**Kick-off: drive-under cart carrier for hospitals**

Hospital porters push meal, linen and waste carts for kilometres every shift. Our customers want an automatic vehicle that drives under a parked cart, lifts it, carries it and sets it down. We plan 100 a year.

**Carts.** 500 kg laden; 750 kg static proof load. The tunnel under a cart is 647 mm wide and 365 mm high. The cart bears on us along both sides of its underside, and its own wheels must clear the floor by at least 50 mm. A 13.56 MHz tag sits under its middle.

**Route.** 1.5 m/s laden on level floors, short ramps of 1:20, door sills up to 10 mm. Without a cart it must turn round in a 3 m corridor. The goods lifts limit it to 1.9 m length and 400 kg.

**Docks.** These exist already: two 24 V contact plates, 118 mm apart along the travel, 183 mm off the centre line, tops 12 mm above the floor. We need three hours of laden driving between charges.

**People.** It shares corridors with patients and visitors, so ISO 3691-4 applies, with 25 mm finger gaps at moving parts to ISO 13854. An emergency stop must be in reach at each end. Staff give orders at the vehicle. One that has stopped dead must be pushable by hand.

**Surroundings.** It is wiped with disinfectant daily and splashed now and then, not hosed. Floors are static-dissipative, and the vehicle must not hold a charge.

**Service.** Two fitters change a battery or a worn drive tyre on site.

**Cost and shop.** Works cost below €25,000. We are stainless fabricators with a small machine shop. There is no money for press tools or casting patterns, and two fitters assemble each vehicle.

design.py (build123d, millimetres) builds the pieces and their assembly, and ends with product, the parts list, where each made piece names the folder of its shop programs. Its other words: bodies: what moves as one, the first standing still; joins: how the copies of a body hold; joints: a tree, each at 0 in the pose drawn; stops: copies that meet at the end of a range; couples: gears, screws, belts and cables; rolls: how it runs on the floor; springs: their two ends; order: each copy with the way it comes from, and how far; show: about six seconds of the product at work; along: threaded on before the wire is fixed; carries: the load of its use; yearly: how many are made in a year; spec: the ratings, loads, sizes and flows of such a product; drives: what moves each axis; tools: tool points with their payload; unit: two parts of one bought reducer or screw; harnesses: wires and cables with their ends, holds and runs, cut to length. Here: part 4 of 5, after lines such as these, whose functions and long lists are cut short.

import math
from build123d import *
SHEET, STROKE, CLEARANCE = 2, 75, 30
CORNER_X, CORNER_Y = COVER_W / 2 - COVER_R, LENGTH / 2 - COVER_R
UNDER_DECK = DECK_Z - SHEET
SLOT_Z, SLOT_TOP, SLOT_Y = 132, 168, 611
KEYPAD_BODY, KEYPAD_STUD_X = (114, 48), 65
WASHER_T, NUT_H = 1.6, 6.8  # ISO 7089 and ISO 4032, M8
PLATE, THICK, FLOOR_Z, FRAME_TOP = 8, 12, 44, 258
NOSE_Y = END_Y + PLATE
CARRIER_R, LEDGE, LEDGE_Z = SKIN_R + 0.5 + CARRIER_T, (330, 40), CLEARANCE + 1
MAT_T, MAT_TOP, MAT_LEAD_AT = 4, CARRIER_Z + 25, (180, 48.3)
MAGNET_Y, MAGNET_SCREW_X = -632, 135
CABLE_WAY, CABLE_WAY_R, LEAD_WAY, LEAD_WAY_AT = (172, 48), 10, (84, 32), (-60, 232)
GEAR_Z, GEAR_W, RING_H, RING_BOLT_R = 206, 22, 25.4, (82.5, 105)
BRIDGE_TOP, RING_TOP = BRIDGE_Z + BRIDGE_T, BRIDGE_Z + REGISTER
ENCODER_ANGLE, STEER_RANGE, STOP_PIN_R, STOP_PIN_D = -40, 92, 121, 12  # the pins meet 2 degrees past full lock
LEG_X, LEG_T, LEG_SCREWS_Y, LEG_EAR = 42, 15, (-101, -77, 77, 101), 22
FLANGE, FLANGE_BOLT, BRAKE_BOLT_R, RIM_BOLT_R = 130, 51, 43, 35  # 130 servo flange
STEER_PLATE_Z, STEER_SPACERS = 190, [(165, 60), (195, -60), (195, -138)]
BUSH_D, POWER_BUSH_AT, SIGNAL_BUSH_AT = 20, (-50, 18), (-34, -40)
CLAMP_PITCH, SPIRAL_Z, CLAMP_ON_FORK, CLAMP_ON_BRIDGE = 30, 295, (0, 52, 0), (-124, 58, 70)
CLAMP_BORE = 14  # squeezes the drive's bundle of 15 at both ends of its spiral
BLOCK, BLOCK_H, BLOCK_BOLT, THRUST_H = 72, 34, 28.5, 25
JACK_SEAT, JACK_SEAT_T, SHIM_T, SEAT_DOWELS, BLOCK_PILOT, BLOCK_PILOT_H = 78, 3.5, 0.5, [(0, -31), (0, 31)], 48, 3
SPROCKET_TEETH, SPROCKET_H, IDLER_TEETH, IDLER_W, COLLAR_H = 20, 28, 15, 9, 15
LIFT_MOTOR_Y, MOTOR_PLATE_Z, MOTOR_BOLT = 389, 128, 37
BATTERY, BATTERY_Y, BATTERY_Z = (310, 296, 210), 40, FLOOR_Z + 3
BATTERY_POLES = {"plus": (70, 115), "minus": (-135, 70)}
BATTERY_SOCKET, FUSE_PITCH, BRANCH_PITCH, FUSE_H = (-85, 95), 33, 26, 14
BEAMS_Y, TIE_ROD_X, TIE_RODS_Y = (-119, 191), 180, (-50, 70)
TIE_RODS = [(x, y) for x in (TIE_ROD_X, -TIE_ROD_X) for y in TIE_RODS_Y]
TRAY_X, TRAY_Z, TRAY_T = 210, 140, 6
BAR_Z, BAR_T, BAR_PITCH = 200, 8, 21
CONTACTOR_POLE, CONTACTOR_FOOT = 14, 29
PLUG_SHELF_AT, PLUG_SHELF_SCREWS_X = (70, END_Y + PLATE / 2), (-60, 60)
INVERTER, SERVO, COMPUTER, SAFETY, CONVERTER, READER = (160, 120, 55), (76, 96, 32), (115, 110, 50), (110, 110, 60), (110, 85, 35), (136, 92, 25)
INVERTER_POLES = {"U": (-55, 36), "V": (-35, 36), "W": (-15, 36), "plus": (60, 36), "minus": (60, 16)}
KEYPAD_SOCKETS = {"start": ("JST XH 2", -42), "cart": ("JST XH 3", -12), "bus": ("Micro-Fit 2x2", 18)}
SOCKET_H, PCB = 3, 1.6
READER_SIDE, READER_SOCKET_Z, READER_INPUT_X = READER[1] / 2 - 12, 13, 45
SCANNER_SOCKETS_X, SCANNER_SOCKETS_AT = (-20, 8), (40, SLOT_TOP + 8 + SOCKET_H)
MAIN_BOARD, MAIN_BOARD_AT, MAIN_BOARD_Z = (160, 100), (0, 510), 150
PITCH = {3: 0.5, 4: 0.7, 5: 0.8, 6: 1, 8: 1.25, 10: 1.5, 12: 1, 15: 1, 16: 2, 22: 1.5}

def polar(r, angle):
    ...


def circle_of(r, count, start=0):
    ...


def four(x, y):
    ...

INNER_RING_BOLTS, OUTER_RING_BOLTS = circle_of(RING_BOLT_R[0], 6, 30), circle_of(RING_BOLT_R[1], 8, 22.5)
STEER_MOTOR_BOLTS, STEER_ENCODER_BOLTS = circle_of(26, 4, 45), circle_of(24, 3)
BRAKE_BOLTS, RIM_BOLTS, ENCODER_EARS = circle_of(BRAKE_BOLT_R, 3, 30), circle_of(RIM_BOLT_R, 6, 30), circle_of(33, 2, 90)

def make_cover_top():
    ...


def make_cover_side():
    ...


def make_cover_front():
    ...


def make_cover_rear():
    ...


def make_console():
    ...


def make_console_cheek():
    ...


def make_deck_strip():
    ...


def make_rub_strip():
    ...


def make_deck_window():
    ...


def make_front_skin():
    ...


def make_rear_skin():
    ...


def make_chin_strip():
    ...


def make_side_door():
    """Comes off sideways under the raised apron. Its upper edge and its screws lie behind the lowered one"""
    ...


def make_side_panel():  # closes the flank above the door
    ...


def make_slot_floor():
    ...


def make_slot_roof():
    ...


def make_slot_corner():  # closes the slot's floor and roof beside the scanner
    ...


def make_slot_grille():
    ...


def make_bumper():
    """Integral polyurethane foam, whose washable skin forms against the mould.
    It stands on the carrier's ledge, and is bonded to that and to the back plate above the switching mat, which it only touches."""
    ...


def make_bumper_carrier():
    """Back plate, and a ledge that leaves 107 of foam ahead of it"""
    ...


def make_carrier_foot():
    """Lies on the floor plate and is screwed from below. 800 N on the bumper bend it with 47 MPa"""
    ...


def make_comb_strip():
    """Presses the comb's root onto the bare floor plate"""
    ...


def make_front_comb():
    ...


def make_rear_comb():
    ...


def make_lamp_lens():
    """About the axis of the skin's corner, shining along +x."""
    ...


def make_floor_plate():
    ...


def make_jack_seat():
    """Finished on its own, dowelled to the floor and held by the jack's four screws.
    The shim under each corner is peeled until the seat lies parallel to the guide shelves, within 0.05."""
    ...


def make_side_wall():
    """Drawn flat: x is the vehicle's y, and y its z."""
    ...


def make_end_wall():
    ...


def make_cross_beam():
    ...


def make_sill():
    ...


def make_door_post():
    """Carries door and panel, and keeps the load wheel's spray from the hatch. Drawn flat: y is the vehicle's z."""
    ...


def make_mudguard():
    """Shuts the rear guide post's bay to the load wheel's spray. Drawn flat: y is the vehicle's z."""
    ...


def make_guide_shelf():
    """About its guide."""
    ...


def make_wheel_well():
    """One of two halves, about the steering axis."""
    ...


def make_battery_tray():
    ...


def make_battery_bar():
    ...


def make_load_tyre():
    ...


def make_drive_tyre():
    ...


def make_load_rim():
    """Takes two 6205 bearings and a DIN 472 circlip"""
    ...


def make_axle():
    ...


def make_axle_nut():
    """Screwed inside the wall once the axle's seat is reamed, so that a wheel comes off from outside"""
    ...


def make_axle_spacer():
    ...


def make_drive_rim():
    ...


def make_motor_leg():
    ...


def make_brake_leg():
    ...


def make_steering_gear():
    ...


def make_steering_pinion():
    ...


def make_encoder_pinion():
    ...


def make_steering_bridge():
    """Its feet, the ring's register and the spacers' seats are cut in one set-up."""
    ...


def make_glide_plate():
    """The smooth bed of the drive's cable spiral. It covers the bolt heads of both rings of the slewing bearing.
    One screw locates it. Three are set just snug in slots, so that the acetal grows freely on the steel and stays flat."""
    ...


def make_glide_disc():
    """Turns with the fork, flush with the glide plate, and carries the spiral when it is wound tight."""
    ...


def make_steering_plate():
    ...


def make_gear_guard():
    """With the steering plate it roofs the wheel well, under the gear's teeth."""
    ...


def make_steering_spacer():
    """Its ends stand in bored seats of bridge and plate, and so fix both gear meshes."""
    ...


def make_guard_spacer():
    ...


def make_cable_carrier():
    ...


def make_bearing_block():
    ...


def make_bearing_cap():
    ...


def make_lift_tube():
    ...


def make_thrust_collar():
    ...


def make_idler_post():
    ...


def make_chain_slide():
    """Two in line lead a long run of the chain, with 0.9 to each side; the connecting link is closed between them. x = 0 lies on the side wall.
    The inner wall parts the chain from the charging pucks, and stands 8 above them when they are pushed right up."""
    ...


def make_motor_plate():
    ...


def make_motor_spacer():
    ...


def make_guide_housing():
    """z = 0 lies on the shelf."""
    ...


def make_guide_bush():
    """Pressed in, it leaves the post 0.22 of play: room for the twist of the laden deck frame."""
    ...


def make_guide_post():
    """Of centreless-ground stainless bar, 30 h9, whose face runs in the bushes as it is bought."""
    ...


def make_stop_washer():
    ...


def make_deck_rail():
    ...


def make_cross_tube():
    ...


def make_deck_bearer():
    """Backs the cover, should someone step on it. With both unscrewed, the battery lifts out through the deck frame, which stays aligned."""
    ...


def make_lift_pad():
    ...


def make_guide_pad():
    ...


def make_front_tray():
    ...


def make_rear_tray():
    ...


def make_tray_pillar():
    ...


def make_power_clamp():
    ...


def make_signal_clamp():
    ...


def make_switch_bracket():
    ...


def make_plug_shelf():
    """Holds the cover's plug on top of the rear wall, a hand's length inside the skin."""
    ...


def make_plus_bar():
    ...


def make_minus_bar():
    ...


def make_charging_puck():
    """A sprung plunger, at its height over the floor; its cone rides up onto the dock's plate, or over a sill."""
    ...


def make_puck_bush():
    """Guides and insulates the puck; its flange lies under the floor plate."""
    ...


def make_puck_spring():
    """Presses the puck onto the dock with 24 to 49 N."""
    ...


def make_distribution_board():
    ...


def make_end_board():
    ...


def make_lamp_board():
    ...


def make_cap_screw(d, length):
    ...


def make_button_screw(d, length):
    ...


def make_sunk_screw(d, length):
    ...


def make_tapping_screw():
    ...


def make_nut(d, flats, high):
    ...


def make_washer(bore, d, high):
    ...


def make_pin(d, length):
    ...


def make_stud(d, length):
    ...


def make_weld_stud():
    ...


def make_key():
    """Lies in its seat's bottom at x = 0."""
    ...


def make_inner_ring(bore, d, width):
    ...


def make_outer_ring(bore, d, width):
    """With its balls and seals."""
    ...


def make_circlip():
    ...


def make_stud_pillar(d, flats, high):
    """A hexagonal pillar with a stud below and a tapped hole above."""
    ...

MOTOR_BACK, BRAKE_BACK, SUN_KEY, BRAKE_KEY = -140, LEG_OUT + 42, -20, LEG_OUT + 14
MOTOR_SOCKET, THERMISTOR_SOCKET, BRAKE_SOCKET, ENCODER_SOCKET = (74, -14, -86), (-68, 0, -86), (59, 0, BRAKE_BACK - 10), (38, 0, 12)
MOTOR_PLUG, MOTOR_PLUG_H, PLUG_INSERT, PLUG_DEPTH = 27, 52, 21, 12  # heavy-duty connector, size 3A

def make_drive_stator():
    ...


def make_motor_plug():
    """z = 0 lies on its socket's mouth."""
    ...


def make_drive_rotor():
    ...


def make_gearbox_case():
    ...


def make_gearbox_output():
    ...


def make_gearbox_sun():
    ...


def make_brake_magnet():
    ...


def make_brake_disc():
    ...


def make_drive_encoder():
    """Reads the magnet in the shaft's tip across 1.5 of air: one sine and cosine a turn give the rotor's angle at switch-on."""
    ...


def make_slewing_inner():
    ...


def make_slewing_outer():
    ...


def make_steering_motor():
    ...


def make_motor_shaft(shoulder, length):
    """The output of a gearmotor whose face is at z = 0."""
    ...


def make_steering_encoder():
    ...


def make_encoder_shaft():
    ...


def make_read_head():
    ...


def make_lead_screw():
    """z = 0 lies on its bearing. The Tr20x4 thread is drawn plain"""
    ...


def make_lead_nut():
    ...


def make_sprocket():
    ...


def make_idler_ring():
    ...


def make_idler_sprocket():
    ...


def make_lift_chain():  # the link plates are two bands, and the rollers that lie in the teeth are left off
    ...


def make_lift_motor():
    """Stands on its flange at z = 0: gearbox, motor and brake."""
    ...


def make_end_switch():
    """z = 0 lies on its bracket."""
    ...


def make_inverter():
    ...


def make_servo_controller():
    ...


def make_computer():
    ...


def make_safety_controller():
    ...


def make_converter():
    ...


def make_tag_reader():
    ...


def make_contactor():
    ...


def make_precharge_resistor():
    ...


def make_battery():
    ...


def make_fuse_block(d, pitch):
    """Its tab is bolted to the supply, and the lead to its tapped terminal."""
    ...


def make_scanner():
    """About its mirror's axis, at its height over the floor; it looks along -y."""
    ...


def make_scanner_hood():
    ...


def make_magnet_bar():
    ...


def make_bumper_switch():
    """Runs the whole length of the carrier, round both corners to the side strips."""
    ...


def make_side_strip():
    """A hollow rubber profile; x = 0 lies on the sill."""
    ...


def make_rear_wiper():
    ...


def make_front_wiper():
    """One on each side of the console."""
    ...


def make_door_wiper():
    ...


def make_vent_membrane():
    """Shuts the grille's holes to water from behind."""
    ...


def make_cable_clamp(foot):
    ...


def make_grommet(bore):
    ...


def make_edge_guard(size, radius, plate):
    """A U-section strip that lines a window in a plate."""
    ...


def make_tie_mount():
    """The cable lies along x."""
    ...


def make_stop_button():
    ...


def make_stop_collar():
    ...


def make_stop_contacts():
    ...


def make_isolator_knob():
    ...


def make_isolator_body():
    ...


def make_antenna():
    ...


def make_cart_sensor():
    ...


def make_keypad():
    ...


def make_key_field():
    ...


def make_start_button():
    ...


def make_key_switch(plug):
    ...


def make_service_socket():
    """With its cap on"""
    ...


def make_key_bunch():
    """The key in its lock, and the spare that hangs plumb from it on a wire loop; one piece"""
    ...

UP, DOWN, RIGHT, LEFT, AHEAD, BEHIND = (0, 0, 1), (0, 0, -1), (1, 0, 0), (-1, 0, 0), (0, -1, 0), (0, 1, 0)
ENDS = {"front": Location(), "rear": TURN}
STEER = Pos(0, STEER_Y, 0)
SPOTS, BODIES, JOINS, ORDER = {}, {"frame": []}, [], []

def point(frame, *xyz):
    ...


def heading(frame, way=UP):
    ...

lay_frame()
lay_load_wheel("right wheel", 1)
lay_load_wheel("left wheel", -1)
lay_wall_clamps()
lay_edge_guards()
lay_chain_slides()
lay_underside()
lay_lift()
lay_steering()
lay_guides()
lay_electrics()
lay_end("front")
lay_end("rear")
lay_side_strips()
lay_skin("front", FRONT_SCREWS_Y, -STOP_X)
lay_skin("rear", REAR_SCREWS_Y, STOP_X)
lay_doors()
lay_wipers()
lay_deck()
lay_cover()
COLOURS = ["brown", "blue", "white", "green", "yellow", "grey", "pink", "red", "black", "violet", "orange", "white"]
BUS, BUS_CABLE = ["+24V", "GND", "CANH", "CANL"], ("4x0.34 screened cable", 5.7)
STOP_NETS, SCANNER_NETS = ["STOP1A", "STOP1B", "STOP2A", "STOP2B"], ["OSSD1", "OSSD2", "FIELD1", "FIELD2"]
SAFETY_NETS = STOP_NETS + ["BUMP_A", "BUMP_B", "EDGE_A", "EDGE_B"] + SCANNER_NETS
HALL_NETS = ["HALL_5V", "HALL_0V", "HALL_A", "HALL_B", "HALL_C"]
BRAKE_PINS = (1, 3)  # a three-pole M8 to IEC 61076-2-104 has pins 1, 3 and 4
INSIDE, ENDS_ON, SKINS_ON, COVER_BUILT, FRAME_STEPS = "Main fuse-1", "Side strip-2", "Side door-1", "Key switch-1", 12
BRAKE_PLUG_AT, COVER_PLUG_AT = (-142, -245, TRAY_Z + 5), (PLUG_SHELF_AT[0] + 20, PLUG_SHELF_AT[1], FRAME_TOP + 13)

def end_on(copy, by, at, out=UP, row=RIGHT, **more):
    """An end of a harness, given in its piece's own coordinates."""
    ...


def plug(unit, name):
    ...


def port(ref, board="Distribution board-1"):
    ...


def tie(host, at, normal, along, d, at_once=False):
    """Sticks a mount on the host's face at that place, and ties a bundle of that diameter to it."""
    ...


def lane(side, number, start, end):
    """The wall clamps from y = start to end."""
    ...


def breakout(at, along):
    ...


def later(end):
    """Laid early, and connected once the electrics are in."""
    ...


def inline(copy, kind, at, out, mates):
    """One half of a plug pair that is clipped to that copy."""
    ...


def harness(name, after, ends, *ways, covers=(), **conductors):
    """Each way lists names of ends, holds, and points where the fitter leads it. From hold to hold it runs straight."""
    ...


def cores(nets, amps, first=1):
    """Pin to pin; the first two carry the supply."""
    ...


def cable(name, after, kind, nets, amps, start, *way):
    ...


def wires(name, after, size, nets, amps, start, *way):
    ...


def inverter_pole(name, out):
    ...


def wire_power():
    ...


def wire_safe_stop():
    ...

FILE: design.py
def wire_drives():
    def near(x, y, z):
        return point(STEER, x, y, z)

    moving, fixed = ({"by": copy, "at": near(x, y, SPIRAL_Z), "along": heading(Rot(0, 0, angle), RIGHT), "after": INSIDE}
                     for copy, (x, y, angle) in (("Cable clamp-1", CLAMP_ON_FORK), ("Low cable clamp-1", CLAMP_ON_BRIDGE)))
    gear, fan = tie("Steering gear-1", near(85, 6, GEAR_Z), DOWN, (-0.6, -0.8, 0), 6.5, at_once=True), breakout((-76, -245, 276), (0.3, 0.75, -0.6))
    power, signal = ({"by": f"{kind} grommet-1", "at": near(*at, RING_TOP + THICK / 2), "along": list(UP)} for kind, at in (("Power", POWER_BUSH_AT), ("Signal", SIGNAL_BUSH_AT)))
    spiral = [near(*polar(r, angle), SPIRAL_Z) for r, angle in ((68, 35), (84, -15), (98, -65), (110, -115), (124, -165))]
    harness("Steered drive", "Signal grommet-1",
            {"motor": {**end_on("Motor plug-1", "heavy-duty 4", (0, 0, MOTOR_PLUG_H), drawn="Motor plug-1", amps=40), "on": "Drive stator-1"}, "brake": end_on("Brake magnet-1", "M8 3", BRAKE_SOCKET, BEHIND),
             "encoder": end_on("Drive encoder-1", "M8 6", ENCODER_SOCKET, BEHIND), "signal": later(plug("inverter", "motor")), **{phase: later(inverter_pole(phase, AHEAD)) for phase in "UVW"},
             "heat": end_on("Drive stator-1", "M8 4", THERMISTOR_SOCKET, BEHIND), "plug": later(inline("Front tray-1", "Micro-Fit 2x1", BRAKE_PLUG_AT, RIGHT, "Safe stop.brake"))},
            ["motor", near(-80, 52, 172), near(-58, 16, 198), power, near(*POWER_BUSH_AT, SPIRAL_Z - 12), near(-38, 42, 298), moving], ["brake", near(96, 40, 180), gear], ["encoder", near(106, 32, 182), gear],
            [gear, near(50, -20, 202), near(12, -40, 221), near(-24, -43, 230), signal, near(-48, -18, 310), near(-62, 25, 312), near(-38, 50, 302), moving], [moving, *spiral, fixed], [fixed, (-96, -292, 294), fan],
            *[[fan, phase] for phase in "UVW"], [fan, (-35, -205, 250), "signal"], [fan, (-78, -222, 245), (-102, -230, 200), "plug"], ["heat", near(-80, -45, 172), near(-60, 0, 198), power], covers={4: "braid", 5: "braid"},
            wires=[[phase, f"motor.{k}", f"{phase}.1", f"10 mm2 flex {colour}", 30] for k, (phase, colour) in enumerate(zip("UVW", ("brown", "black", "grey")), 1)]
            + [[f"BRAKE{k}", f"brake.{pin}", f"plug.{k}", f"AWG22 flex {COLOURS[k]}", 0.85] for k, pin in enumerate(BRAKE_PINS, 1)]
            + [[f"WINDING{k}", f"heat.{k}", f"signal.{6 + k}", f"AWG26 flex {COLOURS[k + 2]}", 0.01] for k in (1, 2)],
            cables=[{"kind": "6x0.14 screened robot cable", "d": 5, "from": "encoder", "to": "signal", "cores": cores(["ENC_5V", "ENC_0V", "SIN+", "SIN-", "COS+", "COS-"], 0.1)}])
    under = lambda x, y, d: tie("Steering plate-1", near(x, y, STEER_PLATE_Z), DOWN, BEHIND, d)
    wires("Steering motor", INSIDE, "1.5 mm2 flex", ["STEER_U", "STEER_V", "STEER_W"], 7, end_on("Steering motor-1", "lead", (-6, 40, -92), pitch=3.2), (150, -372, 150), (122, -330, 160),
          tie("Front tray-1", (80, -258, TRAY_Z), UP, BEHIND, 6.5), (82, -235, 200), plug("steering", "motor"))
    wires("Steering Hall", INSIDE, "AWG24", HALL_NETS, 0.05, end_on("Steering motor-1", "lead", (7, 40, -92), pitch=1.6), (160, -385, 160), under(144, 62, 3.8), (130, -320, 190), (130, -260, 205), plug("steering", "hall"))
    cable("Steering encoder", "@steering unit", ("6x0.14 screened cable", 5), ["SSI_24V", "SSI_0V", "CLOCK+", "CLOCK-", "DATA+", "DATA-"], 0.1, end_on("Steering encoder-1", "lead", (36, 0, -36), RIGHT, BEHIND, pitch=1),
          (202, -520, 166), under(207, -36, 5), (208, -420, 178), (195, -372, 172), (135, -345, 172), (132, -290, 200), (150, -255, 218), later(plug("steering", "sensor")))
    wires("Lift motor", INSIDE, "AWG12", ["LIFT_U", "LIFT_V", "LIFT_W"], 17, end_on("Lift motor-1", "lead", (50, -5, 124), RIGHT, BEHIND, pitch=4), plug("lift", "motor"))
    wires("Lift Hall and brake", INSIDE, "AWG24", HALL_NETS + ["LIFT_BRAKE1", "LIFT_BRAKE2"], 0.5, end_on("Lift motor-1", "lead", (50, 0, 140), RIGHT, BEHIND, pitch=1.6), (105, 382, 255), plug("lift", "hall"))
    switches = {name: end_on(f"End switch-{k}", "lead", (0, 0, -30), DOWN, pitch=1) for k, name in enumerate(("down", "up"), 1)}
    harness("Lift switches", INSIDE, {"servo": plug("lift", "sensor"), **switches}, ["down", (170, 410, 185), (158, 392, 208), "servo"], ["up", (160, 410, 240), (146, 385, 215), "servo"],
            cables=[{"kind": "3x0.14 cable", "d": 3.4, "from": name, "to": "servo", "cores": cores([f"{name.upper()}_{net}" for net in ("24V", "0V", "OUT")], 0.05, 1 + 3 * k)} for k, name in enumerate(switches)])
    heads = {"right": end_on("Read head-1", "lead", (21, 0, 6), RIGHT, BEHIND, pitch=1), "left": end_on("Read head-2", "lead", (0, 9, 6), BEHIND, pitch=1)}
    harness("Wheel heads", INSIDE, {"safety": plug("safety", "wheels"), **heads},
            ["right", (195, 444, 165), (120, 446, 178), tie("Lift motor-1", (0, LIFT_MOTOR_Y + 40, 230), BEHIND, LEFT, 3.8), (-120, 450, 235), "safety"], ["left", (-200, 415, 195), (-170, 455, 228), "safety"],
            cables=[{"kind": "4x0.14 cable", "d": 3.8, "from": name, "to": "safety", "cores": cores([f"{name.upper()}_{net}" for net in ("24V", "0V", "A", "B")], 0.05, 1 + 4 * k)} for k, name in enumerate(heads)])


def wire_bus():
    def fed(name):
        return [f"24V_{name}>+24V", *BUS[1:]]

    def scanner_data(k):
        return end_on(f"Laser scanner-{k}", "RJ45", (SCANNER_SOCKETS_X[1], *SCANNER_SOCKETS_AT))

    safety_cable, ethernet = ("12x0.25 cable", 7.4), ("Cat6", 5.7)
    cable("Drive bus", INSIDE, BUS_CABLE, fed("DRIVES"), 0.5, port("J5"), (-75, 500, 240), (-160, 440, 258), *lane(-1, 5, 365, -60), (-195, -135, 242), (-125, -185, 243), plug("inverter", "in"))
    cable("Steering bus", INSIDE, BUS_CABLE, BUS, 0.2, plug("inverter", "out"), (70, -202, 245), plug("steering", "bus"))
    cable("Front bus", ENDS_ON, BUS_CABLE, fed("FRONT"), 0.6, port("J6"), (-45, 500, 225), (-150, 425, 218), *lane(-1, 2, 365, -520), (-198, -568, 216), (-160, -594, 222), (-80, -624, 232), port("J1", "End board-1"))
    cable("Safety bus", INSIDE, BUS_CABLE, fed("SAFETY"), 1.6, port("J7"), (-100, 540, 250), plug("safety", "bus"))
    wires("Battery bus", INSIDE, "AWG22", fed("BATTERY"), 0.1, port("J8"), (-12, 520, 200), (-45, 450, 245), tie("Lift motor-1", (-40, LIFT_MOTOR_Y, 245), LEFT, AHEAD, 5),
          (-48, 300, 228), (-58, 225, 216), tie("Cross beam-2", (-62, BEAMS_Y[1] + PLATE, 239), BEHIND, UP, 5), (-72, 175, 292),
          end_on("Battery-1", "Micro-Fit 2x2", (*BATTERY_SOCKET, BATTERY[2] + SOCKET_H)))
    cable("Computer bus", INSIDE, BUS_CABLE, fed("COMPUTER"), 0.7, port("J9"), (68, 530, 250), plug("computer", "bus"))
    cable("Lift bus", INSIDE, BUS_CABLE, fed("LIFT"), 0.6, port("J10"), (55, 465, 235), plug("lift", "bus"))
    cable("Rear bus", ENDS_ON, BUS_CABLE, fed("REAR"), 0.5, port("J12"), (75, 550, 222), (62, 592, 232), port("J1", "End board-2"))
    cable("Front safety", ENDS_ON, safety_cable, SAFETY_NETS, 0.05, plug("safety", "front"), (-196, 465, 238), *lane(-1, 3, 365, -520), (-192, -560, 228), (-120, -590, 236), (-45, -612, 238), port("J2", "End board-1"))
    cable("Rear safety", ENDS_ON, safety_cable, SAFETY_NETS, 0.05, plug("safety", "rear"), (-150, 560, 238), (-105, 592, 232), (-30, 622, 228), port("J2", "End board-2"))
    cable("Front scanner data", ENDS_ON, ethernet, (), 0, plug("computer", "front"), (70, 475, 258), tie("Lift motor-1", (0, LIFT_MOTOR_Y + 40, 258), BEHIND, LEFT, 5.7), (-160, 420, 240),
          *lane(-1, 4, 365, -520), (-205, -578, 231), scanner_data(1))
    cable("Rear scanner data", ENDS_ON, ethernet, (), 0, plug("computer", "rear"), (194, 512, 252), (203, 578, 232), scanner_data(2))
    cable("Antenna", SKINS_ON, ("coax", 5), (), 0, plug("computer", "aerial"), (70, 500, 240), tie("Lift motor-1", (0, LIFT_MOTOR_Y + 40, 209), BEHIND, LEFT, 5), (-160, 405, 206),
          *lane(-1, 1, 365, -520), (-196, -572, 205), (-150, -597, 204), tie("End wall-1", (0, -NOSE_Y, 208), AHEAD, RIGHT, 5), (130, -608, 204), (170, -640, 200), end_on("Antenna-1", "SMA", (0, 0, -18), DOWN))


def wire_end(name, k):
    end, board, title = ENDS[name], f"End board-{k}", name.capitalize()

    def near(*xyz):
        return point(end, *xyz)

    def riser(x, d):
        return [tie(f"End wall-{k}", near(x, -NOSE_Y, 105), heading(end, AHEAD), UP, d), near(x, -NOSE_Y - 6, SLOT_TOP + 8)]

    for side, lamp, ref, net in ((-1, 2 * k, "J7", "LAMP_L"), (1, 2 * k - 1, "J8", "LAMP_R")):
        hold = tie(f"Slot roof-{k}", near(side * 118, -668, SLOT_TOP + SHEET), UP, heading(end, (side, 0, 0)), 2.4)
        wires(f"{title} lamp {net[-1]}", SKINS_ON, "AWG24", ["+24V", net + ">LAMP"], 0.03, port(ref, board), hold, near(side * 150, -650, 181), near(side * 215, -642, 190), port("J1", f"Lamp board-{lamp}"))
    wires(title + " stop", SKINS_ON, "AWG22", STOP_NETS, 0.05, port("J4", board), near(-90 if k == 1 else 90, -682, 238), end_on(f"Stop contacts-{k}", "JST XH 4", (0, 17 + SOCKET_H, -34), BEHIND))
    cable(title + " scanner", ENDS_ON, ("6x0.25 cable", 5.4), BUS[:2] + SCANNER_NETS, 0.35, port("J3", board), near(-90, -650, 228), near(-200, -635, 226),
          end_on(f"Laser scanner-{k}", "Micro-Fit 2x3", (SCANNER_SOCKETS_X[0], *SCANNER_SOCKETS_AT)))
    cable(title + " bumper", ENDS_ON, ("2x0.25 cable", 3.6), ["BUMP_A", "BUMP_B"], 0.01, end_on(f"Bumper switch-{k}", "lead", (MAT_LEAD_AT[0], -CORNER_Y - CARRIER_R, MAT_LEAD_AT[1]), BEHIND, pitch=1),
          near(195, -645, 52), *riser(225, 3.6), near(170, -622, 208), near(95, -645, 208), port("J5", board))
    cable(title + " side strip", ENDS_ON, ("2x0.25 cable", 3.6), ["EDGE_A", "EDGE_B"], 0.01, end_on(f"Side strip-{k}", "lead", (0, -632, 48.3), LEFT, BEHIND, pitch=1),
          near(262, -622, 56), *riser(250, 3.6), near(190, -628, 216), near(95, -656, 214), port("J6", board))
    if name == "front":
        cable("Magnet bar", ENDS_ON, ("4x0.14 cable", 3.8), BUS, 0.1, end_on("Magnet bar-1", "lead", (MAGNET_SCREW_X - 11, 0, 14), RIGHT, BEHIND, pitch=1),
              near(175, -622, 64), *riser(198, 3.8), near(160, -620, 190), near(95, -632, 204), port("J9", board))


def wire_deck():
    def keypad(name):
        kind, x = KEYPAD_SOCKETS[name]
        return end_on("Keypad-1", kind, (x, 10, -16 - SOCKET_H), DOWN, keyed="lead length")

    def reader(side, kind="Micro-Fit 2x2", x=0):
        return end_on("Tag reader-1", kind, (x, side * (READER_SIDE + SOCKET_H), READER_SOCKET_Z), (0, side, 0), keyed="either bus socket serves")

    def under(x, y, d):
        return tie("Cover top-1", (x, y, UNDER_DECK), DOWN, AHEAD, d)

    def behind(copy):
        return end_on(copy, "JST XH 2", (0, 0, -30 - SOCKET_H), DOWN)

    wires("Deck", INSIDE, "AWG22", ["24V_DECK>+24V", *BUS[1:], "REMOTE", "GND"], 0.4, port("J11"), (90, 548, 215), (140, 572, 258),
          inline("Plug shelf-1", "Micro-Fit 2x3", COVER_PLUG_AT, RIGHT, "Cover lead.plug"))
    # The loop lets the cover hang 300 above its seat, while a hand goes in under the rear skirt to the plug and its releasable tie.
    fixed = {**tie("Plug shelf-1", (PLUG_SHELF_AT[0] - 38, PLUG_SHELF_AT[1], FRAME_TOP + 4), UP, LEFT, 8), "after": "@cover"}
    moving = tie("Cover top-1", (-30, 675, UNDER_DECK), DOWN, RIGHT, 8)
    harness("Cover lead", COVER_BUILT, {"plug": {**inline("Plug shelf-1", "Micro-Fit 2x3", COVER_PLUG_AT, LEFT, "Deck.b"), "after": "@cover"}, "reader": reader(-1), "key": behind("Key switch-1")},
            ["plug", fixed], [fixed, (-120, 592, 272), (-182, 632, 296), (-125, 675, 324), moving],
            [moving, (12, 656, 335), *[under(26, y, 5.7) for y in (600, 520, 400, 295, 150)], "reader"],
            [moving, (90, 668, 335), *[under(135, y, 3.6) for y in (600, 530, 420, 290, 150, 0, -150, -300, -450, -600)], (115, -632, 297), "key"], covers={1: "braid"},
            cables=[{"kind": "4x0.34 screened robot cable", "d": 5.7, "from": "plug", "to": "reader", "cores": cores(BUS, 0.4)},
                    {"kind": "2x0.25 robot cable", "d": 3.6, "from": "key", "to": "plug", "cores": cores(["REMOTE", "GND"], 0.02, 5)}])
    wires("Keypad bus", COVER_BUILT, "AWG22", BUS, 0.2, reader(1), *[under(40, y, 5) for y in (-160, -300, -445, -600)], (25, -635, 301), keypad("bus"))
    wires("Start", COVER_BUILT, "AWG24", ["START1", "START2"], 0.02, behind("Start button-1"), (-68, -645, 285), keypad("start"))
    nets, leads = ["CART_24V", "CART_GND", "CART"], [end_on(f"Cart sensor-{k}", "lead", (0, 0, -22), DOWN, pitch=1.6) for k in (1, 2)]
    wires("Front cart sensor", COVER_BUILT, "AWG24", nets, 0.02, leads[0], (-6, -628, 295), keypad("cart"))
    wires("Rear cart sensor", COVER_BUILT, "AWG24", nets, 0.02, leads[1], (14, 562, 307), (46, 570, 323), *[under(52, y, 2.9) for y in (535, 400, 295, 150)], reader(-1, "JST XH 3", READER_INPUT_X))


wire_power()
wire_safe_stop()
wire_drives()
wire_bus()
wire_end("front", 1)
wire_end("rear", 2)
wire_deck()


def copies(piece, shape):
    return [spot * shape for spot in SPOTS[piece]]


if __name__ == "__main__":
    assembly = Compound(children=[
        *copies("Floor plate", make_floor_plate()),  # Floor plate
        *copies("Battery tray", make_battery_tray()),  # Battery tray
        *copies("Jack seat", make_jack_seat()),  # Jack seat
        *copies("Wheel well", make_wheel_well()),  # Wheel well
        *copies("Side wall", make_side_wall()),  # Side wall
        *copies("End wall", make_end_wall()),  # End wall
        *copies("Cross beam", make_cross_beam()),  # Cross beam
        *copies("Guide shelf", make_guide_shelf()),  # Guide shelf
        *copies("Sill", make_sill()),  # Sill
        *copies("Door post", make_door_post()),  # Door post
        *copies("Mudguard", make_mudguard()),  # Mudguard
        *copies("Load rim", make_load_rim()),  # Load rim
        *copies("Load tyre", make_load_tyre()),  # Load tyre
        *copies("Axle", make_axle()),  # Axle
        *copies("Axle spacer", make_axle_spacer()),  # Axle spacer
        *copies("Axle nut", make_axle_nut()),  # Axle nut
        *copies("Puck bush", make_puck_bush()),  # Puck bush
        *copies("Puck spring", make_puck_spring()),  # Puck spring
        *copies("Charging puck", make_charging_puck()),  # Charging puck
        *copies("Lift tube", make_lift_tube()),  # Lift tube
        *copies("Thrust collar", make_thrust_collar()),  # Thrust collar
        *copies("Chain slide", make_chain_slide()),  # Chain slide
        *copies("Bearing cap", make_bearing_cap()),  # Bearing cap
        *copies("Bearing block", make_bearing_block()),  # Bearing block
        *copies("Idler post", make_idler_post()),  # Idler post
        *copies("Motor plate", make_motor_plate()),  # Motor plate
        *copies("Motor spacer", make_motor_spacer()),  # Motor spacer
        *copies("Motor leg", make_motor_leg()),  # Motor leg
        *copies("Brake leg", make_brake_leg()),  # Brake leg
        *copies("Drive rim", make_drive_rim()),  # Drive rim
        *copies("Drive tyre", make_drive_tyre()),  # Drive tyre
        *copies("Steering gear", make_steering_gear()),  # Steering gear
        *copies("Steering pinion", make_steering_pinion()),  # Steering pinion
        *copies("Encoder pinion", make_encoder_pinion()),  # Encoder pinion
        *copies("Steering bridge", make_steering_bridge()),  # Steering bridge
        *copies("Glide plate", make_glide_plate()),  # Glide plate
        *copies("Glide disc", make_glide_disc()),  # Glide disc
        *copies("Steering plate", make_steering_plate()),  # Steering plate
        *copies("Steering spacer", make_steering_spacer()),  # Steering spacer
        *copies("Guard spacer", make_guard_spacer()),  # Guard spacer
        *copies("Gear guard", make_gear_guard()),  # Gear guard
        *copies("Cable carrier", make_cable_carrier()),  # Cable carrier
        *copies("Guide housing", make_guide_housing()),  # Guide housing
        *copies("Guide bush", make_guide_bush()),  # Guide bush
        *copies("Guide post", make_guide_post()),  # Guide post
        *copies("Stop washer", make_stop_washer()),  # Stop washer
        *copies("Power clamp", make_power_clamp()),  # Power clamp
        *copies("Signal clamp", make_signal_clamp()),  # Signal clamp
        *copies("Tray pillar", make_tray_pillar()),  # Tray pillar
        *copies("Front tray", make_front_tray()),  # Front tray
        *copies("Rear tray", make_rear_tray()),  # Rear tray
        *copies("Switch bracket", make_switch_bracket()),  # Switch bracket
        *copies("Plug shelf", make_plug_shelf()),  # Plug shelf
        *copies("Plus bar", make_plus_bar()),  # Plus bar
        *copies("Minus bar", make_minus_bar()),  # Minus bar
        *copies("Battery bar", make_battery_bar()),  # Battery bar
        *copies("Distribution board", make_distribution_board()),  # Distribution board
        *copies("End board", make_end_board()),  # End board
        *copies("Lamp board", make_lamp_board()),  # Lamp board
        *copies("Slot floor", make_slot_floor()),  # Slot floor
        *copies("Slot roof", make_slot_roof()),  # Slot roof
        *copies("Slot grille", make_slot_grille()),  # Slot grille
        *copies("Front skin", make_front_skin()),  # Front skin
        *copies("Rear skin", make_rear_skin()),  # Rear skin
        *copies("Chin strip", make_chin_strip()),  # Chin strip
        *copies("Slot corner", make_slot_corner()),  # Slot corner
        *copies("Side door", make_side_door()),  # Side door
        *copies("Side panel", make_side_panel()),  # Side panel
        *copies("Lamp lens", make_lamp_lens()),  # Lamp lens
        *copies("Bumper carrier", make_bumper_carrier()),  # Bumper carrier
        *copies("Carrier foot", make_carrier_foot()),  # Carrier foot
        *copies("Bumper", make_bumper()),  # Bumper
        *copies("Front comb", make_front_comb()),  # Front comb
        *copies("Rear comb", make_rear_comb()),  # Rear comb

        *copies("Comb strip", make_comb_strip()),  # Comb strip
        *copies("Deck rail", make_deck_rail()),  # Deck rail
        *copies("Cross tube", make_cross_tube()),  # Cross tube
        *copies("Deck bearer", make_deck_bearer()),  # Deck bearer
        *copies("Lift pad", make_lift_pad()),  # Lift pad
        *copies("Guide pad", make_guide_pad()),  # Guide pad
        *copies("Cover top", make_cover_top()),  # Cover top
        *copies("Cover front", make_cover_front()),  # Cover front
        *copies("Cover rear", make_cover_rear()),  # Cover rear
        *copies("Cover side", make_cover_side()),  # Cover side
        *copies("Console", make_console()),  # Console
        *copies("Console cheek", make_console_cheek()),  # Console cheek
        *copies("Deck strip", make_deck_strip()),  # Deck strip
        *copies("Rub strip", make_rub_strip()),  # Rub strip
        *copies("Deck window", make_deck_window()),  # Deck window
        *copies("Drive stator", make_drive_stator()),  # Drive stator
        *copies("Drive rotor", make_drive_rotor()),  # Drive rotor
        *copies("Motor plug", make_motor_plug()),  # Motor plug
        *copies("Gearbox case", make_gearbox_case()),  # Gearbox case
        *copies("Gearbox output", make_gearbox_output()),  # Gearbox output
        *copies("Gearbox sun", make_gearbox_sun()),  # Gearbox sun
        *copies("Brake magnet", make_brake_magnet()),  # Brake magnet
        *copies("Brake disc", make_brake_disc()),  # Brake disc
        *copies("Drive encoder", make_drive_encoder()),  # Drive encoder
        *copies("Encoder magnet", make_pin(6, 3)),  # Encoder magnet
        *copies("Slewing inner ring", make_slewing_inner()),  # Slewing inner ring
        *copies("Slewing outer ring", make_slewing_outer()),  # Slewing outer ring
        *copies("Steering motor", make_steering_motor()),  # Steering motor
        *copies("Steering motor shaft", make_motor_shaft(15, GEAR_W + 2)),  # Steering motor shaft
        *copies("Steering encoder", make_steering_encoder()),  # Steering encoder
        *copies("Encoder shaft", make_encoder_shaft()),  # Encoder shaft
        *copies("6005 inner ring", make_inner_ring(25, 47, 12)),  # 6005 inner ring
        *copies("6005 outer ring", make_outer_ring(25, 47, 12)),  # 6005 outer ring
        *copies("6205 inner ring", make_inner_ring(25, 52, 15)),  # 6205 inner ring
        *copies("6205 outer ring", make_outer_ring(25, 52, 15)),  # 6205 outer ring
        *copies("Circlip", make_circlip()),  # Circlip
        *copies("Magnetic ring", make_washer(140, 160, 1.5)),  # Magnetic ring
        *copies("Read head", make_read_head()),  # Read head
        *copies("Lead screw", make_lead_screw()),  # Lead screw
        *copies("Lead nut", make_lead_nut()),  # Lead nut
        *copies("Thrust inner ring", make_inner_ring(15, 45, THRUST_H)),  # Thrust inner ring
        *copies("Thrust outer ring", make_outer_ring(15, 45, THRUST_H)),  # Thrust outer ring
        *copies("Locknut M15", make_nut(15, 22, 6)),  # Locknut M15
        *copies("Sprocket", make_sprocket()),  # Sprocket
        *copies("Lift chain", make_lift_chain()),  # Lift chain
        *copies("Idler ring", make_idler_ring()),  # Idler ring
        *copies("Idler sprocket", make_idler_sprocket()),  # Idler sprocket
        *copies("Lift motor", make_lift_motor()),  # Lift motor
        *copies("Lift motor shaft", make_motor_shaft(9, SPROCKET_H)),  # Lift motor shaft
        *copies("Key", make_key()),  # Key
        *copies("End switch", make_end_switch()),  # End switch
        *copies("Switch nut", make_nut(12, 17, 4)),  # Switch nut
        *copies("Battery", make_battery()),  # Battery
        *copies("Branch fuse", make_fuse_block(6, BRANCH_PITCH)),  # Branch fuse
        *copies("Logic fuse", make_fuse_block(6, BRANCH_PITCH)),  # Logic fuse
        *copies("Precharge fuse", make_fuse_block(6, BRANCH_PITCH)),  # Precharge fuse
        *copies("Main fuse", make_fuse_block(8, FUSE_PITCH)),  # Main fuse
        *copies("Contactor", make_contactor()),  # Contactor
        *copies("Precharge resistor", make_precharge_resistor()),  # Precharge resistor
        *copies("Insulator", make_stud_pillar(6, 19, BAR_Z - TRAY_Z)),  # Insulator
        *copies("Board pillar", make_stud_pillar(3, 5.5, MAIN_BOARD_Z - TRAY_Z)),  # Board pillar
        *copies("Traction inverter", make_inverter()),  # Traction inverter
        *copies("Servo controller", make_servo_controller()),  # Servo controller
        *copies("Vehicle computer", make_computer()),  # Vehicle computer
        *copies("Safety controller", make_safety_controller()),  # Safety controller
        *copies("DC converter", make_converter()),  # DC converter
        *copies("Tag reader", make_tag_reader()),  # Tag reader
        *copies("Magnet bar", make_magnet_bar()),  # Magnet bar
        *copies("Laser scanner", make_scanner()),  # Laser scanner
        *copies("Scanner hood", make_scanner_hood()),  # Scanner hood
        *copies("Bumper switch", make_bumper_switch()),  # Bumper switch
        *copies("Side strip", make_side_strip()),  # Side strip
        *copies("Front wiper", make_front_wiper()),  # Front wiper
        *copies("Rear wiper", make_rear_wiper()),  # Rear wiper
        *copies("Door wiper", make_door_wiper()),  # Door wiper
        *copies("Vent membrane", make_vent_membrane()),  # Vent membrane
        *copies("Cable clamp", make_cable_clamp(RING_TOP + THICK)),  # Cable clamp
        *copies("Low cable clamp", make_cable_clamp(BRIDGE_TOP)),  # Low cable clamp
        *copies("Stop button", make_stop_button()),  # Stop button
        *copies("Stop collar", make_stop_collar()),  # Stop collar
        *copies("Stop contacts", make_stop_contacts()),  # Stop contacts
        *copies("Isolator knob", make_isolator_knob()),  # Isolator knob
        *copies("Isolator body", make_isolator_body()),  # Isolator body
        *copies("Antenna", make_antenna()),  # Antenna
        *copies("Cart sensor", make_cart_sensor()),  # Cart sensor
        *copies("Keypad", make_keypad()),  # Keypad
        *copies("Key field", make_key_field()),  # Key field
        *copies("Start button", make_start_button()),  # Start button
        *copies("Key switch", make_key_switch("JST XH 2")),  # Key switch
        *copies("Key bunch", make_key_bunch()),  # Key bunch
        *copies("Release switch", make_key_switch("Micro-Fit 2x3")),  # Release switch
        *copies("Service socket", make_service_socket()),  # Service socket
        *copies("Panel nut", make_nut(22, 27, 4)),  # Panel nut
        *copies("End washer", make_washer(5.3, 20, 2)),  # End washer
        *copies("Wide washer M8", make_washer(8.4, 24, 2)),  # Wide washer M8
        *copies("Jack shim", make_washer(6.4, 18, SHIM_T)),  # Jack shim
        *copies("Standoff", make_washer(3, 4.2, 10)),  # Standoff
        *copies("Dowel 6x24", make_pin(6, 24)),  # Dowel 6x24
        *copies("Dowel 6x10", make_pin(6, 10)),  # Dowel 6x10
        *copies("Stop pin", make_pin(STOP_PIN_D, 40)),  # Stop pin
        *copies("Tie rod", make_stud(8, 240)),  # Tie rod
        *copies("Set screw M4x10", make_stud(4, 10)),  # Set screw M4x10
        *copies("Tapping screw", make_tapping_screw()),  # Tapping screw
        *copies("Stud M6x20", make_stud(6, 20)),  # Stud M6x20
        *copies("Weld stud", make_weld_stud()),  # Weld stud
        *copies("Washer M8", make_washer(8.4, 16, WASHER_T)),  # Washer M8
        *copies("Nut M8", make_nut(8, 13, NUT_H)),  # Nut M8
        *copies("Nut M4", make_nut(4, 7, 3.2)),  # Nut M4
        *copies("Power grommet", make_grommet(13.2)),  # Power grommet
        *copies("Signal grommet", make_grommet(7)),  # Signal grommet
        *copies("Wall edge guard", make_edge_guard(CABLE_WAY, CABLE_WAY_R, PLATE)),  # Wall edge guard
        *copies("Tray edge guard", make_edge_guard(LEAD_WAY, CABLE_WAY_R, TRAY_T)),  # Tray edge guard
        *copies("Tie mount", make_tie_mount()),  # Tie mount
        *copies("Button screw M5x10", make_button_screw(5, 10)),  # Button screw M5x10
        *copies("Button screw M6x16", make_button_screw(6, 16)),  # Button screw M6x16
        *copies("Sunk screw M3x8", make_sunk_screw(3, 8)),  # Sunk screw M3x8
        *copies("Sunk screw M5x20", make_sunk_screw(5, 20)),  # Sunk screw M5x20
        *copies("Cap screw M3x6", make_cap_screw(3, 6)),  # Cap screw M3x6
        *copies("Cap screw M3x8", make_cap_screw(3, 8)),  # Cap screw M3x8
        *copies("Cap screw M4x10", make_cap_screw(4, 10)),  # Cap screw M4x10
        *copies("Cap screw M4x12", make_cap_screw(4, 12)),  # Cap screw M4x12
        *copies("Cap screw M4x16", make_cap_screw(4, 16)),  # Cap screw M4x16
        *copies("Cap screw M5x12", make_cap_screw(5, 12)),  # Cap screw M5x12
        *copies("Cap screw M5x16", make_cap_screw(5, 16)),  # Cap screw M5x16
        *copies("Cap screw M5x20", make_cap_screw(5, 20)),  # Cap screw M5x20
        *copies("Cap screw M5x35", make_cap_screw(5, 35)),  # Cap screw M5x35
        *copies("Cap screw M5x45", make_cap_screw(5, 45)),  # Cap screw M5x45
        *copies("Cap screw M5x50", make_cap_screw(5, 50)),  # Cap screw M5x50
        *copies("Cap screw M6x10", make_cap_screw(6, 10)),  # Cap screw M6x10
        *copies("Cap screw M6x12", make_cap_screw(6, 12)),  # Cap screw M6x12
        *copies("Cap screw M6x16", make_cap_screw(6, 16)),  # Cap screw M6x16
        *copies("Cap screw M6x20", make_cap_screw(6, 20)),  # Cap screw M6x20
        *copies("Cap screw M6x25", make_cap_screw(6, 25)),  # Cap screw M6x25
        *copies("Cap screw M6x50", make_cap_screw(6, 50)),  # Cap screw M6x50
        *copies("Cap screw M8x16", make_cap_screw(8, 16)),  # Cap screw M8x16
        *copies("Cap screw M8x25", make_cap_screw(8, 25)),  # Cap screw M8x25
        *copies("Cap screw M8x35", make_cap_screw(8, 35)),  # Cap screw M8x35
        *copies("Cap screw M8x50", make_cap_screw(8, 50)),  # Cap screw M8x50
        *copies("Cap screw M8x70", make_cap_screw(8, 70)),  # Cap screw M8x70
        *copies("Cap screw M8x90", make_cap_screw(8, 90)),  # Cap screw M8x90
        *copies("Cap screw M8x100", make_cap_screw(8, 100)),  # Cap screw M8x100
        *copies("Cap screw M10x25", make_cap_screw(10, 25)),  # Cap screw M10x25
        *copies("Cap screw M10x30", make_cap_screw(10, 30)),  # Cap screw M10x30
        *copies("Cap screw M10x40", make_cap_screw(10, 40)),  # Cap screw M10x40
    ])

STAINLESS, ALUMINIUM, ACETAL = "stainless steel 304", "aluminium 6061-T6", "acetal (POM)"
POLISHED, MATT, BLACK, YELLOW, TYRE = "polished stainless steel", "stainless steel", "#2a2c2e plastic", "#ecd820 plastic", "#8a5a2b plastic"
TRACTION_MOTOR = "AC synchronous traction motor 24 V 700 W, 2860 rpm, flange 130, through shaft, with power socket and winding thermistor on an M8 socket"
WHEEL_GEARBOX = "planetary wheel gearbox 20:1, 120 Nm, sealed, with 8 kN output bearing"
BRAKE = "spring-applied holding brake 24 V 20 W, 6 Nm, with M8 socket"
SLEWING_RING = "sealed crossed-roller slewing bearing 150 x 225 x 25.4"
STEERING_MOTOR = "brushless gear motor 24 V 150 W, 3000 rpm, 64:1, with Hall sensors"
STEERING_ENCODER = "multiturn absolute encoder 58 mm, SSI, 24 V, with cable"
LIFT_MOTOR = "brushless gear motor 24 V 350 W, 3000 rpm, 20:1, with brake and Hall sensors"
LEAD_SCREW = "lead screw Tr20x4 with machined end and bronze flange nut"
THRUST_BEARING = "sealed two-way angular contact thrust ball bearing 15 x 45 x 25"
IDLER = "idler sprocket 06B-1, 15 teeth, on a sealed ball bearing 638, 8 x 28 x 9"
SCANNER = "safety laser scanner 24 V 8 W, 270 degrees, with mounting plate"
STOP = "emergency stop button 22 mm, latching, with yellow guard collar"
KEYPAD = "keypad display 24 V with 12 lit keys, CAN and two inputs"
KEY_SWITCH = "key switch 22 mm 24 V with two keys"
WIPER = "self-adhesive flocked wiper seal 8 x 2, "
CENTRE = [(0, 0)]


def made(name, material, finish, **more):
    return name, {"folder": name.lower().replace(" ", "_"), "material": material, "finish": finish, **more}


def bought(name, kind, grams=None, finish="steel", threads=(), **more):
    return name, {"bought": kind, **({"grams": grams, "finish": finish, "threads": list(threads)} if grams else {}), **more}


def tapped(d, spots, start, end, male=False):
    return [{"male": male, "d": d, "pitch": PITCH[d], "from": [x, y, start], "to": [x, y, end]} for x, y in spots]


def hinge(name, on, at, axis=UP, moves=None, **more):
    return {"name": name, "type": "hinge", "on": on, "moves": moves or name, "at": list(at), "axis": list(axis), **more}


product = {
    "name": "Drive-under hospital AGV",
    "yearly": 100,
    "pieces": dict([
        made("Floor plate", STAINLESS, MATT, threads=tapped(8, TIE_RODS, PLATE, 0)),
        made("Battery tray", STAINLESS, MATT),
        made("Jack seat", STAINLESS, MATT),
        made("Wheel well", STAINLESS, MATT),
        made("Side wall", STAINLESS, MATT),
        made("End wall", STAINLESS, MATT),
        made("Cross beam", STAINLESS, MATT),
        made("Guide shelf", STAINLESS, MATT),
        made("Sill", STAINLESS, MATT),
        made("Door post", STAINLESS, MATT),
        made("Mudguard", STAINLESS, MATT),
        made("Load rim", "cast iron", "dark grey paint"),
        made("Load tyre", "TPU", TYRE),
        made("Axle", "steel C45", "zinc steel", threads=tapped(16, CENTRE, -33.2, -44, True)),
        made("Axle spacer", "stainless steel 303", MATT),
        made("Axle nut", STAINLESS, MATT, threads=tapped(16, CENTRE, PLATE, 0)),
        made("Puck bush", ACETAL, "black plastic"),
        made("Puck spring", STAINLESS, MATT),
        made("Charging puck", "brass C360", "brass"),
        made("Lift tube", "stainless steel 303", MATT),
        made("Thrust collar", "stainless steel 303", MATT),
        made("Chain slide", ACETAL, "white plastic"),
        made("Bearing cap", STAINLESS, MATT),
        made("Bearing block", ALUMINIUM, "aluminium"),
        made("Idler post", ALUMINIUM, "aluminium"),
        made("Motor plate", STAINLESS, MATT),
        made("Motor spacer", ALUMINIUM, "aluminium"),
        made("Motor leg", "structural steel S355", "zinc steel"),
        made("Brake leg", "structural steel S355", "zinc steel"),
        made("Drive rim", "steel C45", "dark grey paint"),
        made("Drive tyre", "TPU", TYRE),
        made("Steering gear", "steel C45", "blackened steel"),
        made("Steering pinion", "alloy steel 42CrMo4", "blackened steel"),
        made("Encoder pinion", ACETAL, "white plastic"),
        made("Steering bridge", "structural steel S355", "zinc steel"),
        made("Glide plate", ACETAL, "white plastic"),
        made("Glide disc", ACETAL, "white plastic"),
        made("Steering plate", STAINLESS, MATT),
        made("Steering spacer", "stainless steel 303", MATT),
        made("Guard spacer", "stainless steel 303", MATT),
        made("Gear guard", STAINLESS, MATT),
        made("Cable carrier", STAINLESS, MATT),
        made("Guide housing", ALUMINIUM, "aluminium"),
        made("Guide bush", ACETAL, "white plastic"),
        made("Guide post", STAINLESS, MATT),
        made("Stop washer", STAINLESS, MATT),
        made("Power clamp", "PETG", BLACK),
        made("Signal clamp", "PETG", BLACK),
        made("Tray pillar", ALUMINIUM, "aluminium"),
        made("Front tray", ALUMINIUM, "aluminium"),
        made("Rear tray", ALUMINIUM, "aluminium"),
        made("Switch bracket", STAINLESS, MATT),
        made("Plug shelf", STAINLESS, MATT),
        made("Plus bar", "copper", "copper"),
        made("Minus bar", "copper", "copper"),
        made("Battery bar", STAINLESS, MATT),
        made("Distribution board", "FR4", "green plastic"),
        made("End board", "FR4", "green plastic"),
        made("Lamp board", "FR4", "green plastic"),
        made("Slot floor", STAINLESS, "black paint"),
        made("Slot roof", STAINLESS, "black paint"),
        made("Slot grille", STAINLESS, "black paint"),
        made("Front skin", STAINLESS, POLISHED),
        made("Rear skin", STAINLESS, POLISHED),
        made("Chin strip", STAINLESS, POLISHED),
        made("Slot corner", STAINLESS, POLISHED),
        made("Side door", STAINLESS, POLISHED),
        made("Side panel", STAINLESS, POLISHED),
        made("Lamp lens", "PETG", "#2ee878 plastic"),
        made("Bumper carrier", STAINLESS, MATT),
        made("Carrier foot", STAINLESS, MATT),
        made("Bumper", "foam", BLACK),
        made("Front comb", "rubber EPDM", BLACK),
        made("Rear comb", "rubber EPDM", BLACK),
        made("Comb strip", STAINLESS, MATT),
        made("Deck rail", STAINLESS, MATT),
        made("Cross tube", STAINLESS, MATT),
        made("Deck bearer", STAINLESS, MATT),
        made("Lift pad", STAINLESS, MATT),
        made("Guide pad", STAINLESS, MATT),
        made("Cover top", STAINLESS, POLISHED),
        made("Cover front", STAINLESS, POLISHED),
        made("Cover rear", STAINLESS, POLISHED),
        made("Cover side", STAINLESS, POLISHED),
        made("Console", STAINLESS, POLISHED),
        made("Console cheek", STAINLESS, POLISHED),
        made("Deck strip", "TPU", "#c4b943 plastic"),
        made("Rub strip", "rubber EPDM", BLACK),
        made("Deck window", "PC", "#9a9eab plastic"),
        bought("Drive stator", TRACTION_MOTOR, 4600, "black paint"),
        bought("Drive rotor", TRACTION_MOTOR, 1900),
        bought("Motor plug", "sealed heavy-duty plug, size 3A, latching, four crimp contacts of 40 A for 10 mm2", 45, "grey plastic", material="PA6"),
        bought("Gearbox case", WHEEL_GEARBOX, 2200, "grey paint", tapped(8, four(FLANGE_BOLT, FLANGE_BOLT), -LEG_X, 9 - LEG_X)),
        bought("Gearbox output", WHEEL_GEARBOX, 2100, "steel", tapped(6, RIM_BOLTS, 16, 2)),
        bought("Gearbox sun", WHEEL_GEARBOX, 100),
        bought("Brake magnet", BRAKE, 1500, "zinc steel", tapped(3, ENCODER_EARS, BRAKE_BACK, BRAKE_BACK - 8)),
        bought("Brake disc", BRAKE, 150),
        bought("Drive encoder", "on-axis magnetic absolute encoder 5 V, one sine and cosine period a turn, with M8 socket", 110, BLACK),
        bought("Encoder magnet", "diametrically magnetised encoder magnet 6 x 3", 0.6, "nickel"),
        bought("Slewing inner ring", SLEWING_RING, 1700),
        bought("Slewing outer ring", SLEWING_RING, 2000, "steel", tapped(8, OUTER_RING_BOLTS, RING_H, 0)),
        bought("Steering motor", STEERING_MOTOR, 2400, "black paint", tapped(5, STEER_MOTOR_BOLTS, 0, -10)),
        bought("Steering motor shaft", STEERING_MOTOR, 130, "steel", tapped(5, CENTRE, 38.5, 25)),
        bought("Steering encoder", STEERING_ENCODER, 260, "aluminium", tapped(4, STEER_ENCODER_BOLTS, 0, -10)),
        bought("Encoder shaft", STEERING_ENCODER, 35),
        bought("6005 inner ring", "BEARING 6005"),
        bought("6005 outer ring", "BEARING 6005"),
        bought("6205 inner ring", "BEARING 6205"),
        bought("6205 outer ring", "BEARING 6205"),
        bought("Circlip", "DIN 472 circlip 52 x 2", 9, "blackened steel", material="spring steel", flexible=True),
        bought("Magnetic ring", "magnetic encoder ring 140 x 160, self-adhesive", 30, BLACK),
        bought("Read head", "magnetic encoder read head 24 V, with cable", 40, BLACK),
        bought("Lead screw", LEAD_SCREW, 420, "steel", tapped(15, CENTRE, -THRUST_H + 1, -THRUST_H - 9, True)),
        bought("Lead nut", LEAD_SCREW, 350, "bronze", material="phosphor bronze"),
        bought("Thrust inner ring", THRUST_BEARING, 60),
        bought("Thrust outer ring", THRUST_BEARING, 150),
        bought("Locknut M15", "locknut M15x1", 12, "steel", tapped(15, CENTRE, 0, 6)),
        bought("Sprocket", "sprocket 06B-1, 20 teeth, bore 15 with keyway", 370),
        bought("Lift chain", "roller chain 06B-1, 252 links, with connecting link", 980, "blackened steel"),
        bought("Idler ring", IDLER, 15),
        bought("Idler sprocket", IDLER, 60),
        bought("Lift motor", LIFT_MOTOR, 5200, "black paint"),
        bought("Lift motor shaft", LIFT_MOTOR, 130, "steel", tapped(5, CENTRE, 36.5, 23)),
        bought("Key", "DIN 6885 parallel key 5 x 5 x 20", 4),
        bought("End switch", "inductive switch M12 24 V, range 4 on all metals, with cable", 25, "nickel", tapped(12, CENTRE, 15, -25, True)),
        bought("Switch nut", "thin nut M12x1", 4, "nickel", tapped(12, CENTRE, 0, 4)),
        # Estimated: eight cells of 2.2 kg, a steel case of 5.5 kg, and 2 kg of management, links and handles
        bought("Battery", "LiFePO4 battery 24 V 100 Ah with BMS protection, thermistors and CAN", 25000, "#2f4f7f paint", tapped(8, BATTERY_POLES.values(), BATTERY[2] + 6, BATTERY[2] - 12)),
        bought("Branch fuse", "blade fuse 32 V 20 A in a bolt-on holder", 30, "yellow plastic", tapped(6, [(BRANCH_PITCH, 0)], FUSE_H, 0)),
        bought("Logic fuse", "blade fuse 32 V 15 A in a bolt-on holder", 30, "blue plastic", tapped(6, [(BRANCH_PITCH, 0)], FUSE_H, 0)),
        bought("Precharge fuse", "blade fuse 32 V 5 A in a bolt-on holder", 30, "orange plastic", tapped(6, [(BRANCH_PITCH, 0)], FUSE_H, 0)),
        bought("Main fuse", "battery terminal fuse 58 V 60 A in its block", 60, "red plastic", tapped(8, [(FUSE_PITCH, 0)], FUSE_H, 0)),
        bought("Contactor", "sealed DC contactor 100 A with mirror contact, coil 24 V 3 W with suppressor", 300, BLACK, tapped(6, circle_of(CONTACTOR_POLE, 2), BAR_Z - TRAY_Z, BAR_Z - TRAY_Z - 14)),
        bought("Precharge resistor", "aluminium-housed resistor 10 ohm 25 W, with leads", 15, "aluminium"),
        bought("Insulator", "bus bar insulator M6 x 60", 45, "red plastic", tapped(6, CENTRE, 60, 45) + tapped(6, CENTRE, 0, -TRAY_T, True)),
        bought("Board pillar", "hexagon pillar M3 x 10, male and female", 2, "brass", tapped(3, CENTRE, 10, 2.5) + tapped(3, CENTRE, 0, -TRAY_T, True)),
        bought("Traction inverter", "AC traction inverter 24 V 100 A with CAN and two-channel safe torque off", 1400, BLACK, tapped(6, INVERTER_POLES.values(), INVERTER[2] + 8, INVERTER[2] - 6)),
        bought("Servo controller", "brushless servo controller 24 V 20 A, 40 A peak, with CAN and brake output", 300, "#3b5c8a paint"),
        bought("Vehicle computer", "fanless vehicle computer 24 V 15 W with CAN, Ethernet and dual-band WLAN", 800, "aluminium"),
        bought("Safety controller", "safety controller 24 V 5 W with speed and contactor monitoring and a two-pole 2 A brake output", 400, YELLOW),
        bought("DC converter", "DC-DC converter 18-36 V to 24 V 6 A with remote on/off", 420, "aluminium"),
        bought("Tag reader", "RFID reader 13.56 MHz 24 V with CAN and one input", 280, "grey plastic"),
        bought("Magnet bar", "floor magnet sensor bar 24 V with CAN, potted, with cable", 420, BLACK),
        bought("Laser scanner", SCANNER, 1000, "dark grey paint"),
        bought("Scanner hood", SCANNER, 200, BLACK),
        bought("Bumper switch", "flexible safety switching mat 25 x 4 for a foam bumper, with 8k2 end resistor and lead", 130, "grey plastic"),
        bought("Side strip", "safety edge 22 x 12, trips in 2 mm, self-adhesive, with 8k2 end resistor and lead", 270, "#3c3e40 plastic", material="rubber EPDM"),
        bought("Front wiper", WIPER + "600 long", 8, "black rubber", material="rubber EPDM"),
        bought("Rear wiper", WIPER + "1480 long", 20, "black rubber", material="rubber EPDM"),
        bought("Door wiper", WIPER + "444 long", 6, "black rubber", material="rubber EPDM"),
        bought("Vent membrane", "self-adhesive ePTFE vent tape, 24 wide", 3, BLACK),
        bought("Cable clamp", f"split block cable clamp {CLAMP_BORE}", 22, "green plastic", material="PP"),
        bought("Low cable clamp", f"split block cable clamp {CLAMP_BORE}, low", 16, "green plastic", material="PP"),
        bought("Stop button", STOP, 25, "#a01818 plastic", tapped(22, CENTRE, 0, -14, True)),
        bought("Stop collar", STOP, 10, YELLOW),
        bought("Stop contacts", "contact block 2 NC 24 V for an emergency stop switch", 35, BLACK, tapped(22, CENTRE, -SHEET, -16)),
        bought("Isolator knob", "rotary actuator knob of a battery isolator", 45, BLACK, tapped(22, CENTRE, 0, -14, True)),
        bought("Isolator body", "battery isolator switch 48 V 125 A with early-break auxiliary contact", 110, "grey plastic", tapped(22, CENTRE, -SHEET, -16)),
        bought("Antenna", "dome antenna 2.4 and 5 GHz, SMA", 30, "white plastic", tapped(22, CENTRE, 0, -12, True)),
        bought("Cart sensor", "flat inductive sensor 24 V, range 30, with cable", 50, "#d8d8dc plastic", tapped(22, CENTRE, 0, -20, True)),
        bought("Keypad", KEYPAD, 200, "#8088a0 plastic", tapped(4, circle_of(KEYPAD_STUD_X, 2), 0, -9, True)),
        bought("Key field", KEYPAD, 10, "#dcd4ee plastic"),
        bought("Start button", "push button switch 22 mm 24 V", 30, "dark grey plastic", tapped(22, CENTRE, 0, -30, True)),
        bought("Key switch", KEY_SWITCH, 45, "chrome", tapped(22, CENTRE, 0, -30, True)),
        bought("Key bunch", KEY_SWITCH, 20, "nickel"),
        bought("Release switch", "key switch 22 mm 24 V 3 A, spring return, two changeover contacts", 50, "chrome", tapped(22, CENTRE, 0, -30, True)),
        bought("Service socket", "sealed panel socket 22 mm, two poles, 24 V 16 A, with cap and leads", 35, BLACK, tapped(22, CENTRE, 0, -22, True)),
        bought("Panel nut", "panel nut M22x1.5", 7, "nickel", tapped(22, CENTRE, 0, 4)),
        bought("End washer", "shaft end washer 5.3 x 20 x 2", 5),
        bought("Wide washer M8", "ISO 7093 wide washer 8.4 x 24 x 2", 6),
        bought("Jack shim", "laminated shim washer 6.4 x 18, peeled from 1 to about 0.5 in leaves of 0.05", 1, MATT, material=STAINLESS),
        bought("Standoff", "STANDOFF M3x10"),
        bought("Dowel 6x24", "ISO2338 6x24"),
        bought("Dowel 6x10", "ISO2338 6x10"),
        bought("Stop pin", "ISO2338 12x40"),
        bought("Tie rod", "ROD M8x240"),
        bought("Set screw M4x10", "ISO4026 M4x10"),
        bought("Tapping screw", "TAPPING 2.9x9.5"),
        bought("Stud M6x20", "ISO4026 M6x20"),
        bought("Weld stud", "ISO 13918 PT weld stud M4x20", 2, MATT, tapped(4, CENTRE, 1, 20, True), material=STAINLESS),
        bought("Washer M8", "ISO7089 M8"),
        bought("Nut M8", "ISO4032 M8"),
        bought("Nut M4", "ISO4032 M4"),
        bought("Power grommet", "split cable grommet 20, bore 13", 4, "black rubber", material="rubber EPDM"),
        bought("Signal grommet", "split cable grommet 20, bore 7", 6, "black rubber", material="rubber EPDM"),
        bought("Wall edge guard", "clip-on edge strip for plate 8", 11, "black rubber", material="rubber EPDM"),
        bought("Tray edge guard", "clip-on edge strip for plate 6", 5, "black rubber", material="rubber EPDM"),
        bought("Tie mount", "self-adhesive cable tie mount 20 x 20", 1, BLACK, material="PA6"),
        bought("Button screw M5x10", "ISO7380 M5x10"),
        bought("Button screw M6x16", "ISO7380 M6x16"),
        bought("Sunk screw M3x8", "ISO10642 M3x8"),
        bought("Sunk screw M5x20", "ISO10642 M5x20"),
        bought("Cap screw M3x6", "ISO4762 M3x6"),
        bought("Cap screw M3x8", "ISO4762 M3x8"),
        bought("Cap screw M4x10", "ISO4762 M4x10"),
        bought("Cap screw M4x12", "ISO4762 M4x12"),
        bought("Cap screw M4x16", "ISO4762 M4x16"),
        bought("Cap screw M5x12", "ISO4762 M5x12"),
        bought("Cap screw M5x16", "ISO4762 M5x16"),
        bought("Cap screw M5x20", "ISO4762 M5x20"),
        bought("Cap screw M5x35", "ISO4762 M5x35"),
        bought("Cap screw M5x45", "ISO4762 M5x45"),
        bought("Cap screw M5x50", "ISO4762 M5x50"),
        bought("Cap screw M6x10", "ISO4762 M6x10"),
        bought("Cap screw M6x12", "ISO4762 M6x12"),
        bought("Cap screw M6x16", "ISO4762 M6x16"),
        bought("Cap screw M6x20", "ISO4762 M6x20"),
        bought("Cap screw M6x25", "ISO4762 M6x25"),
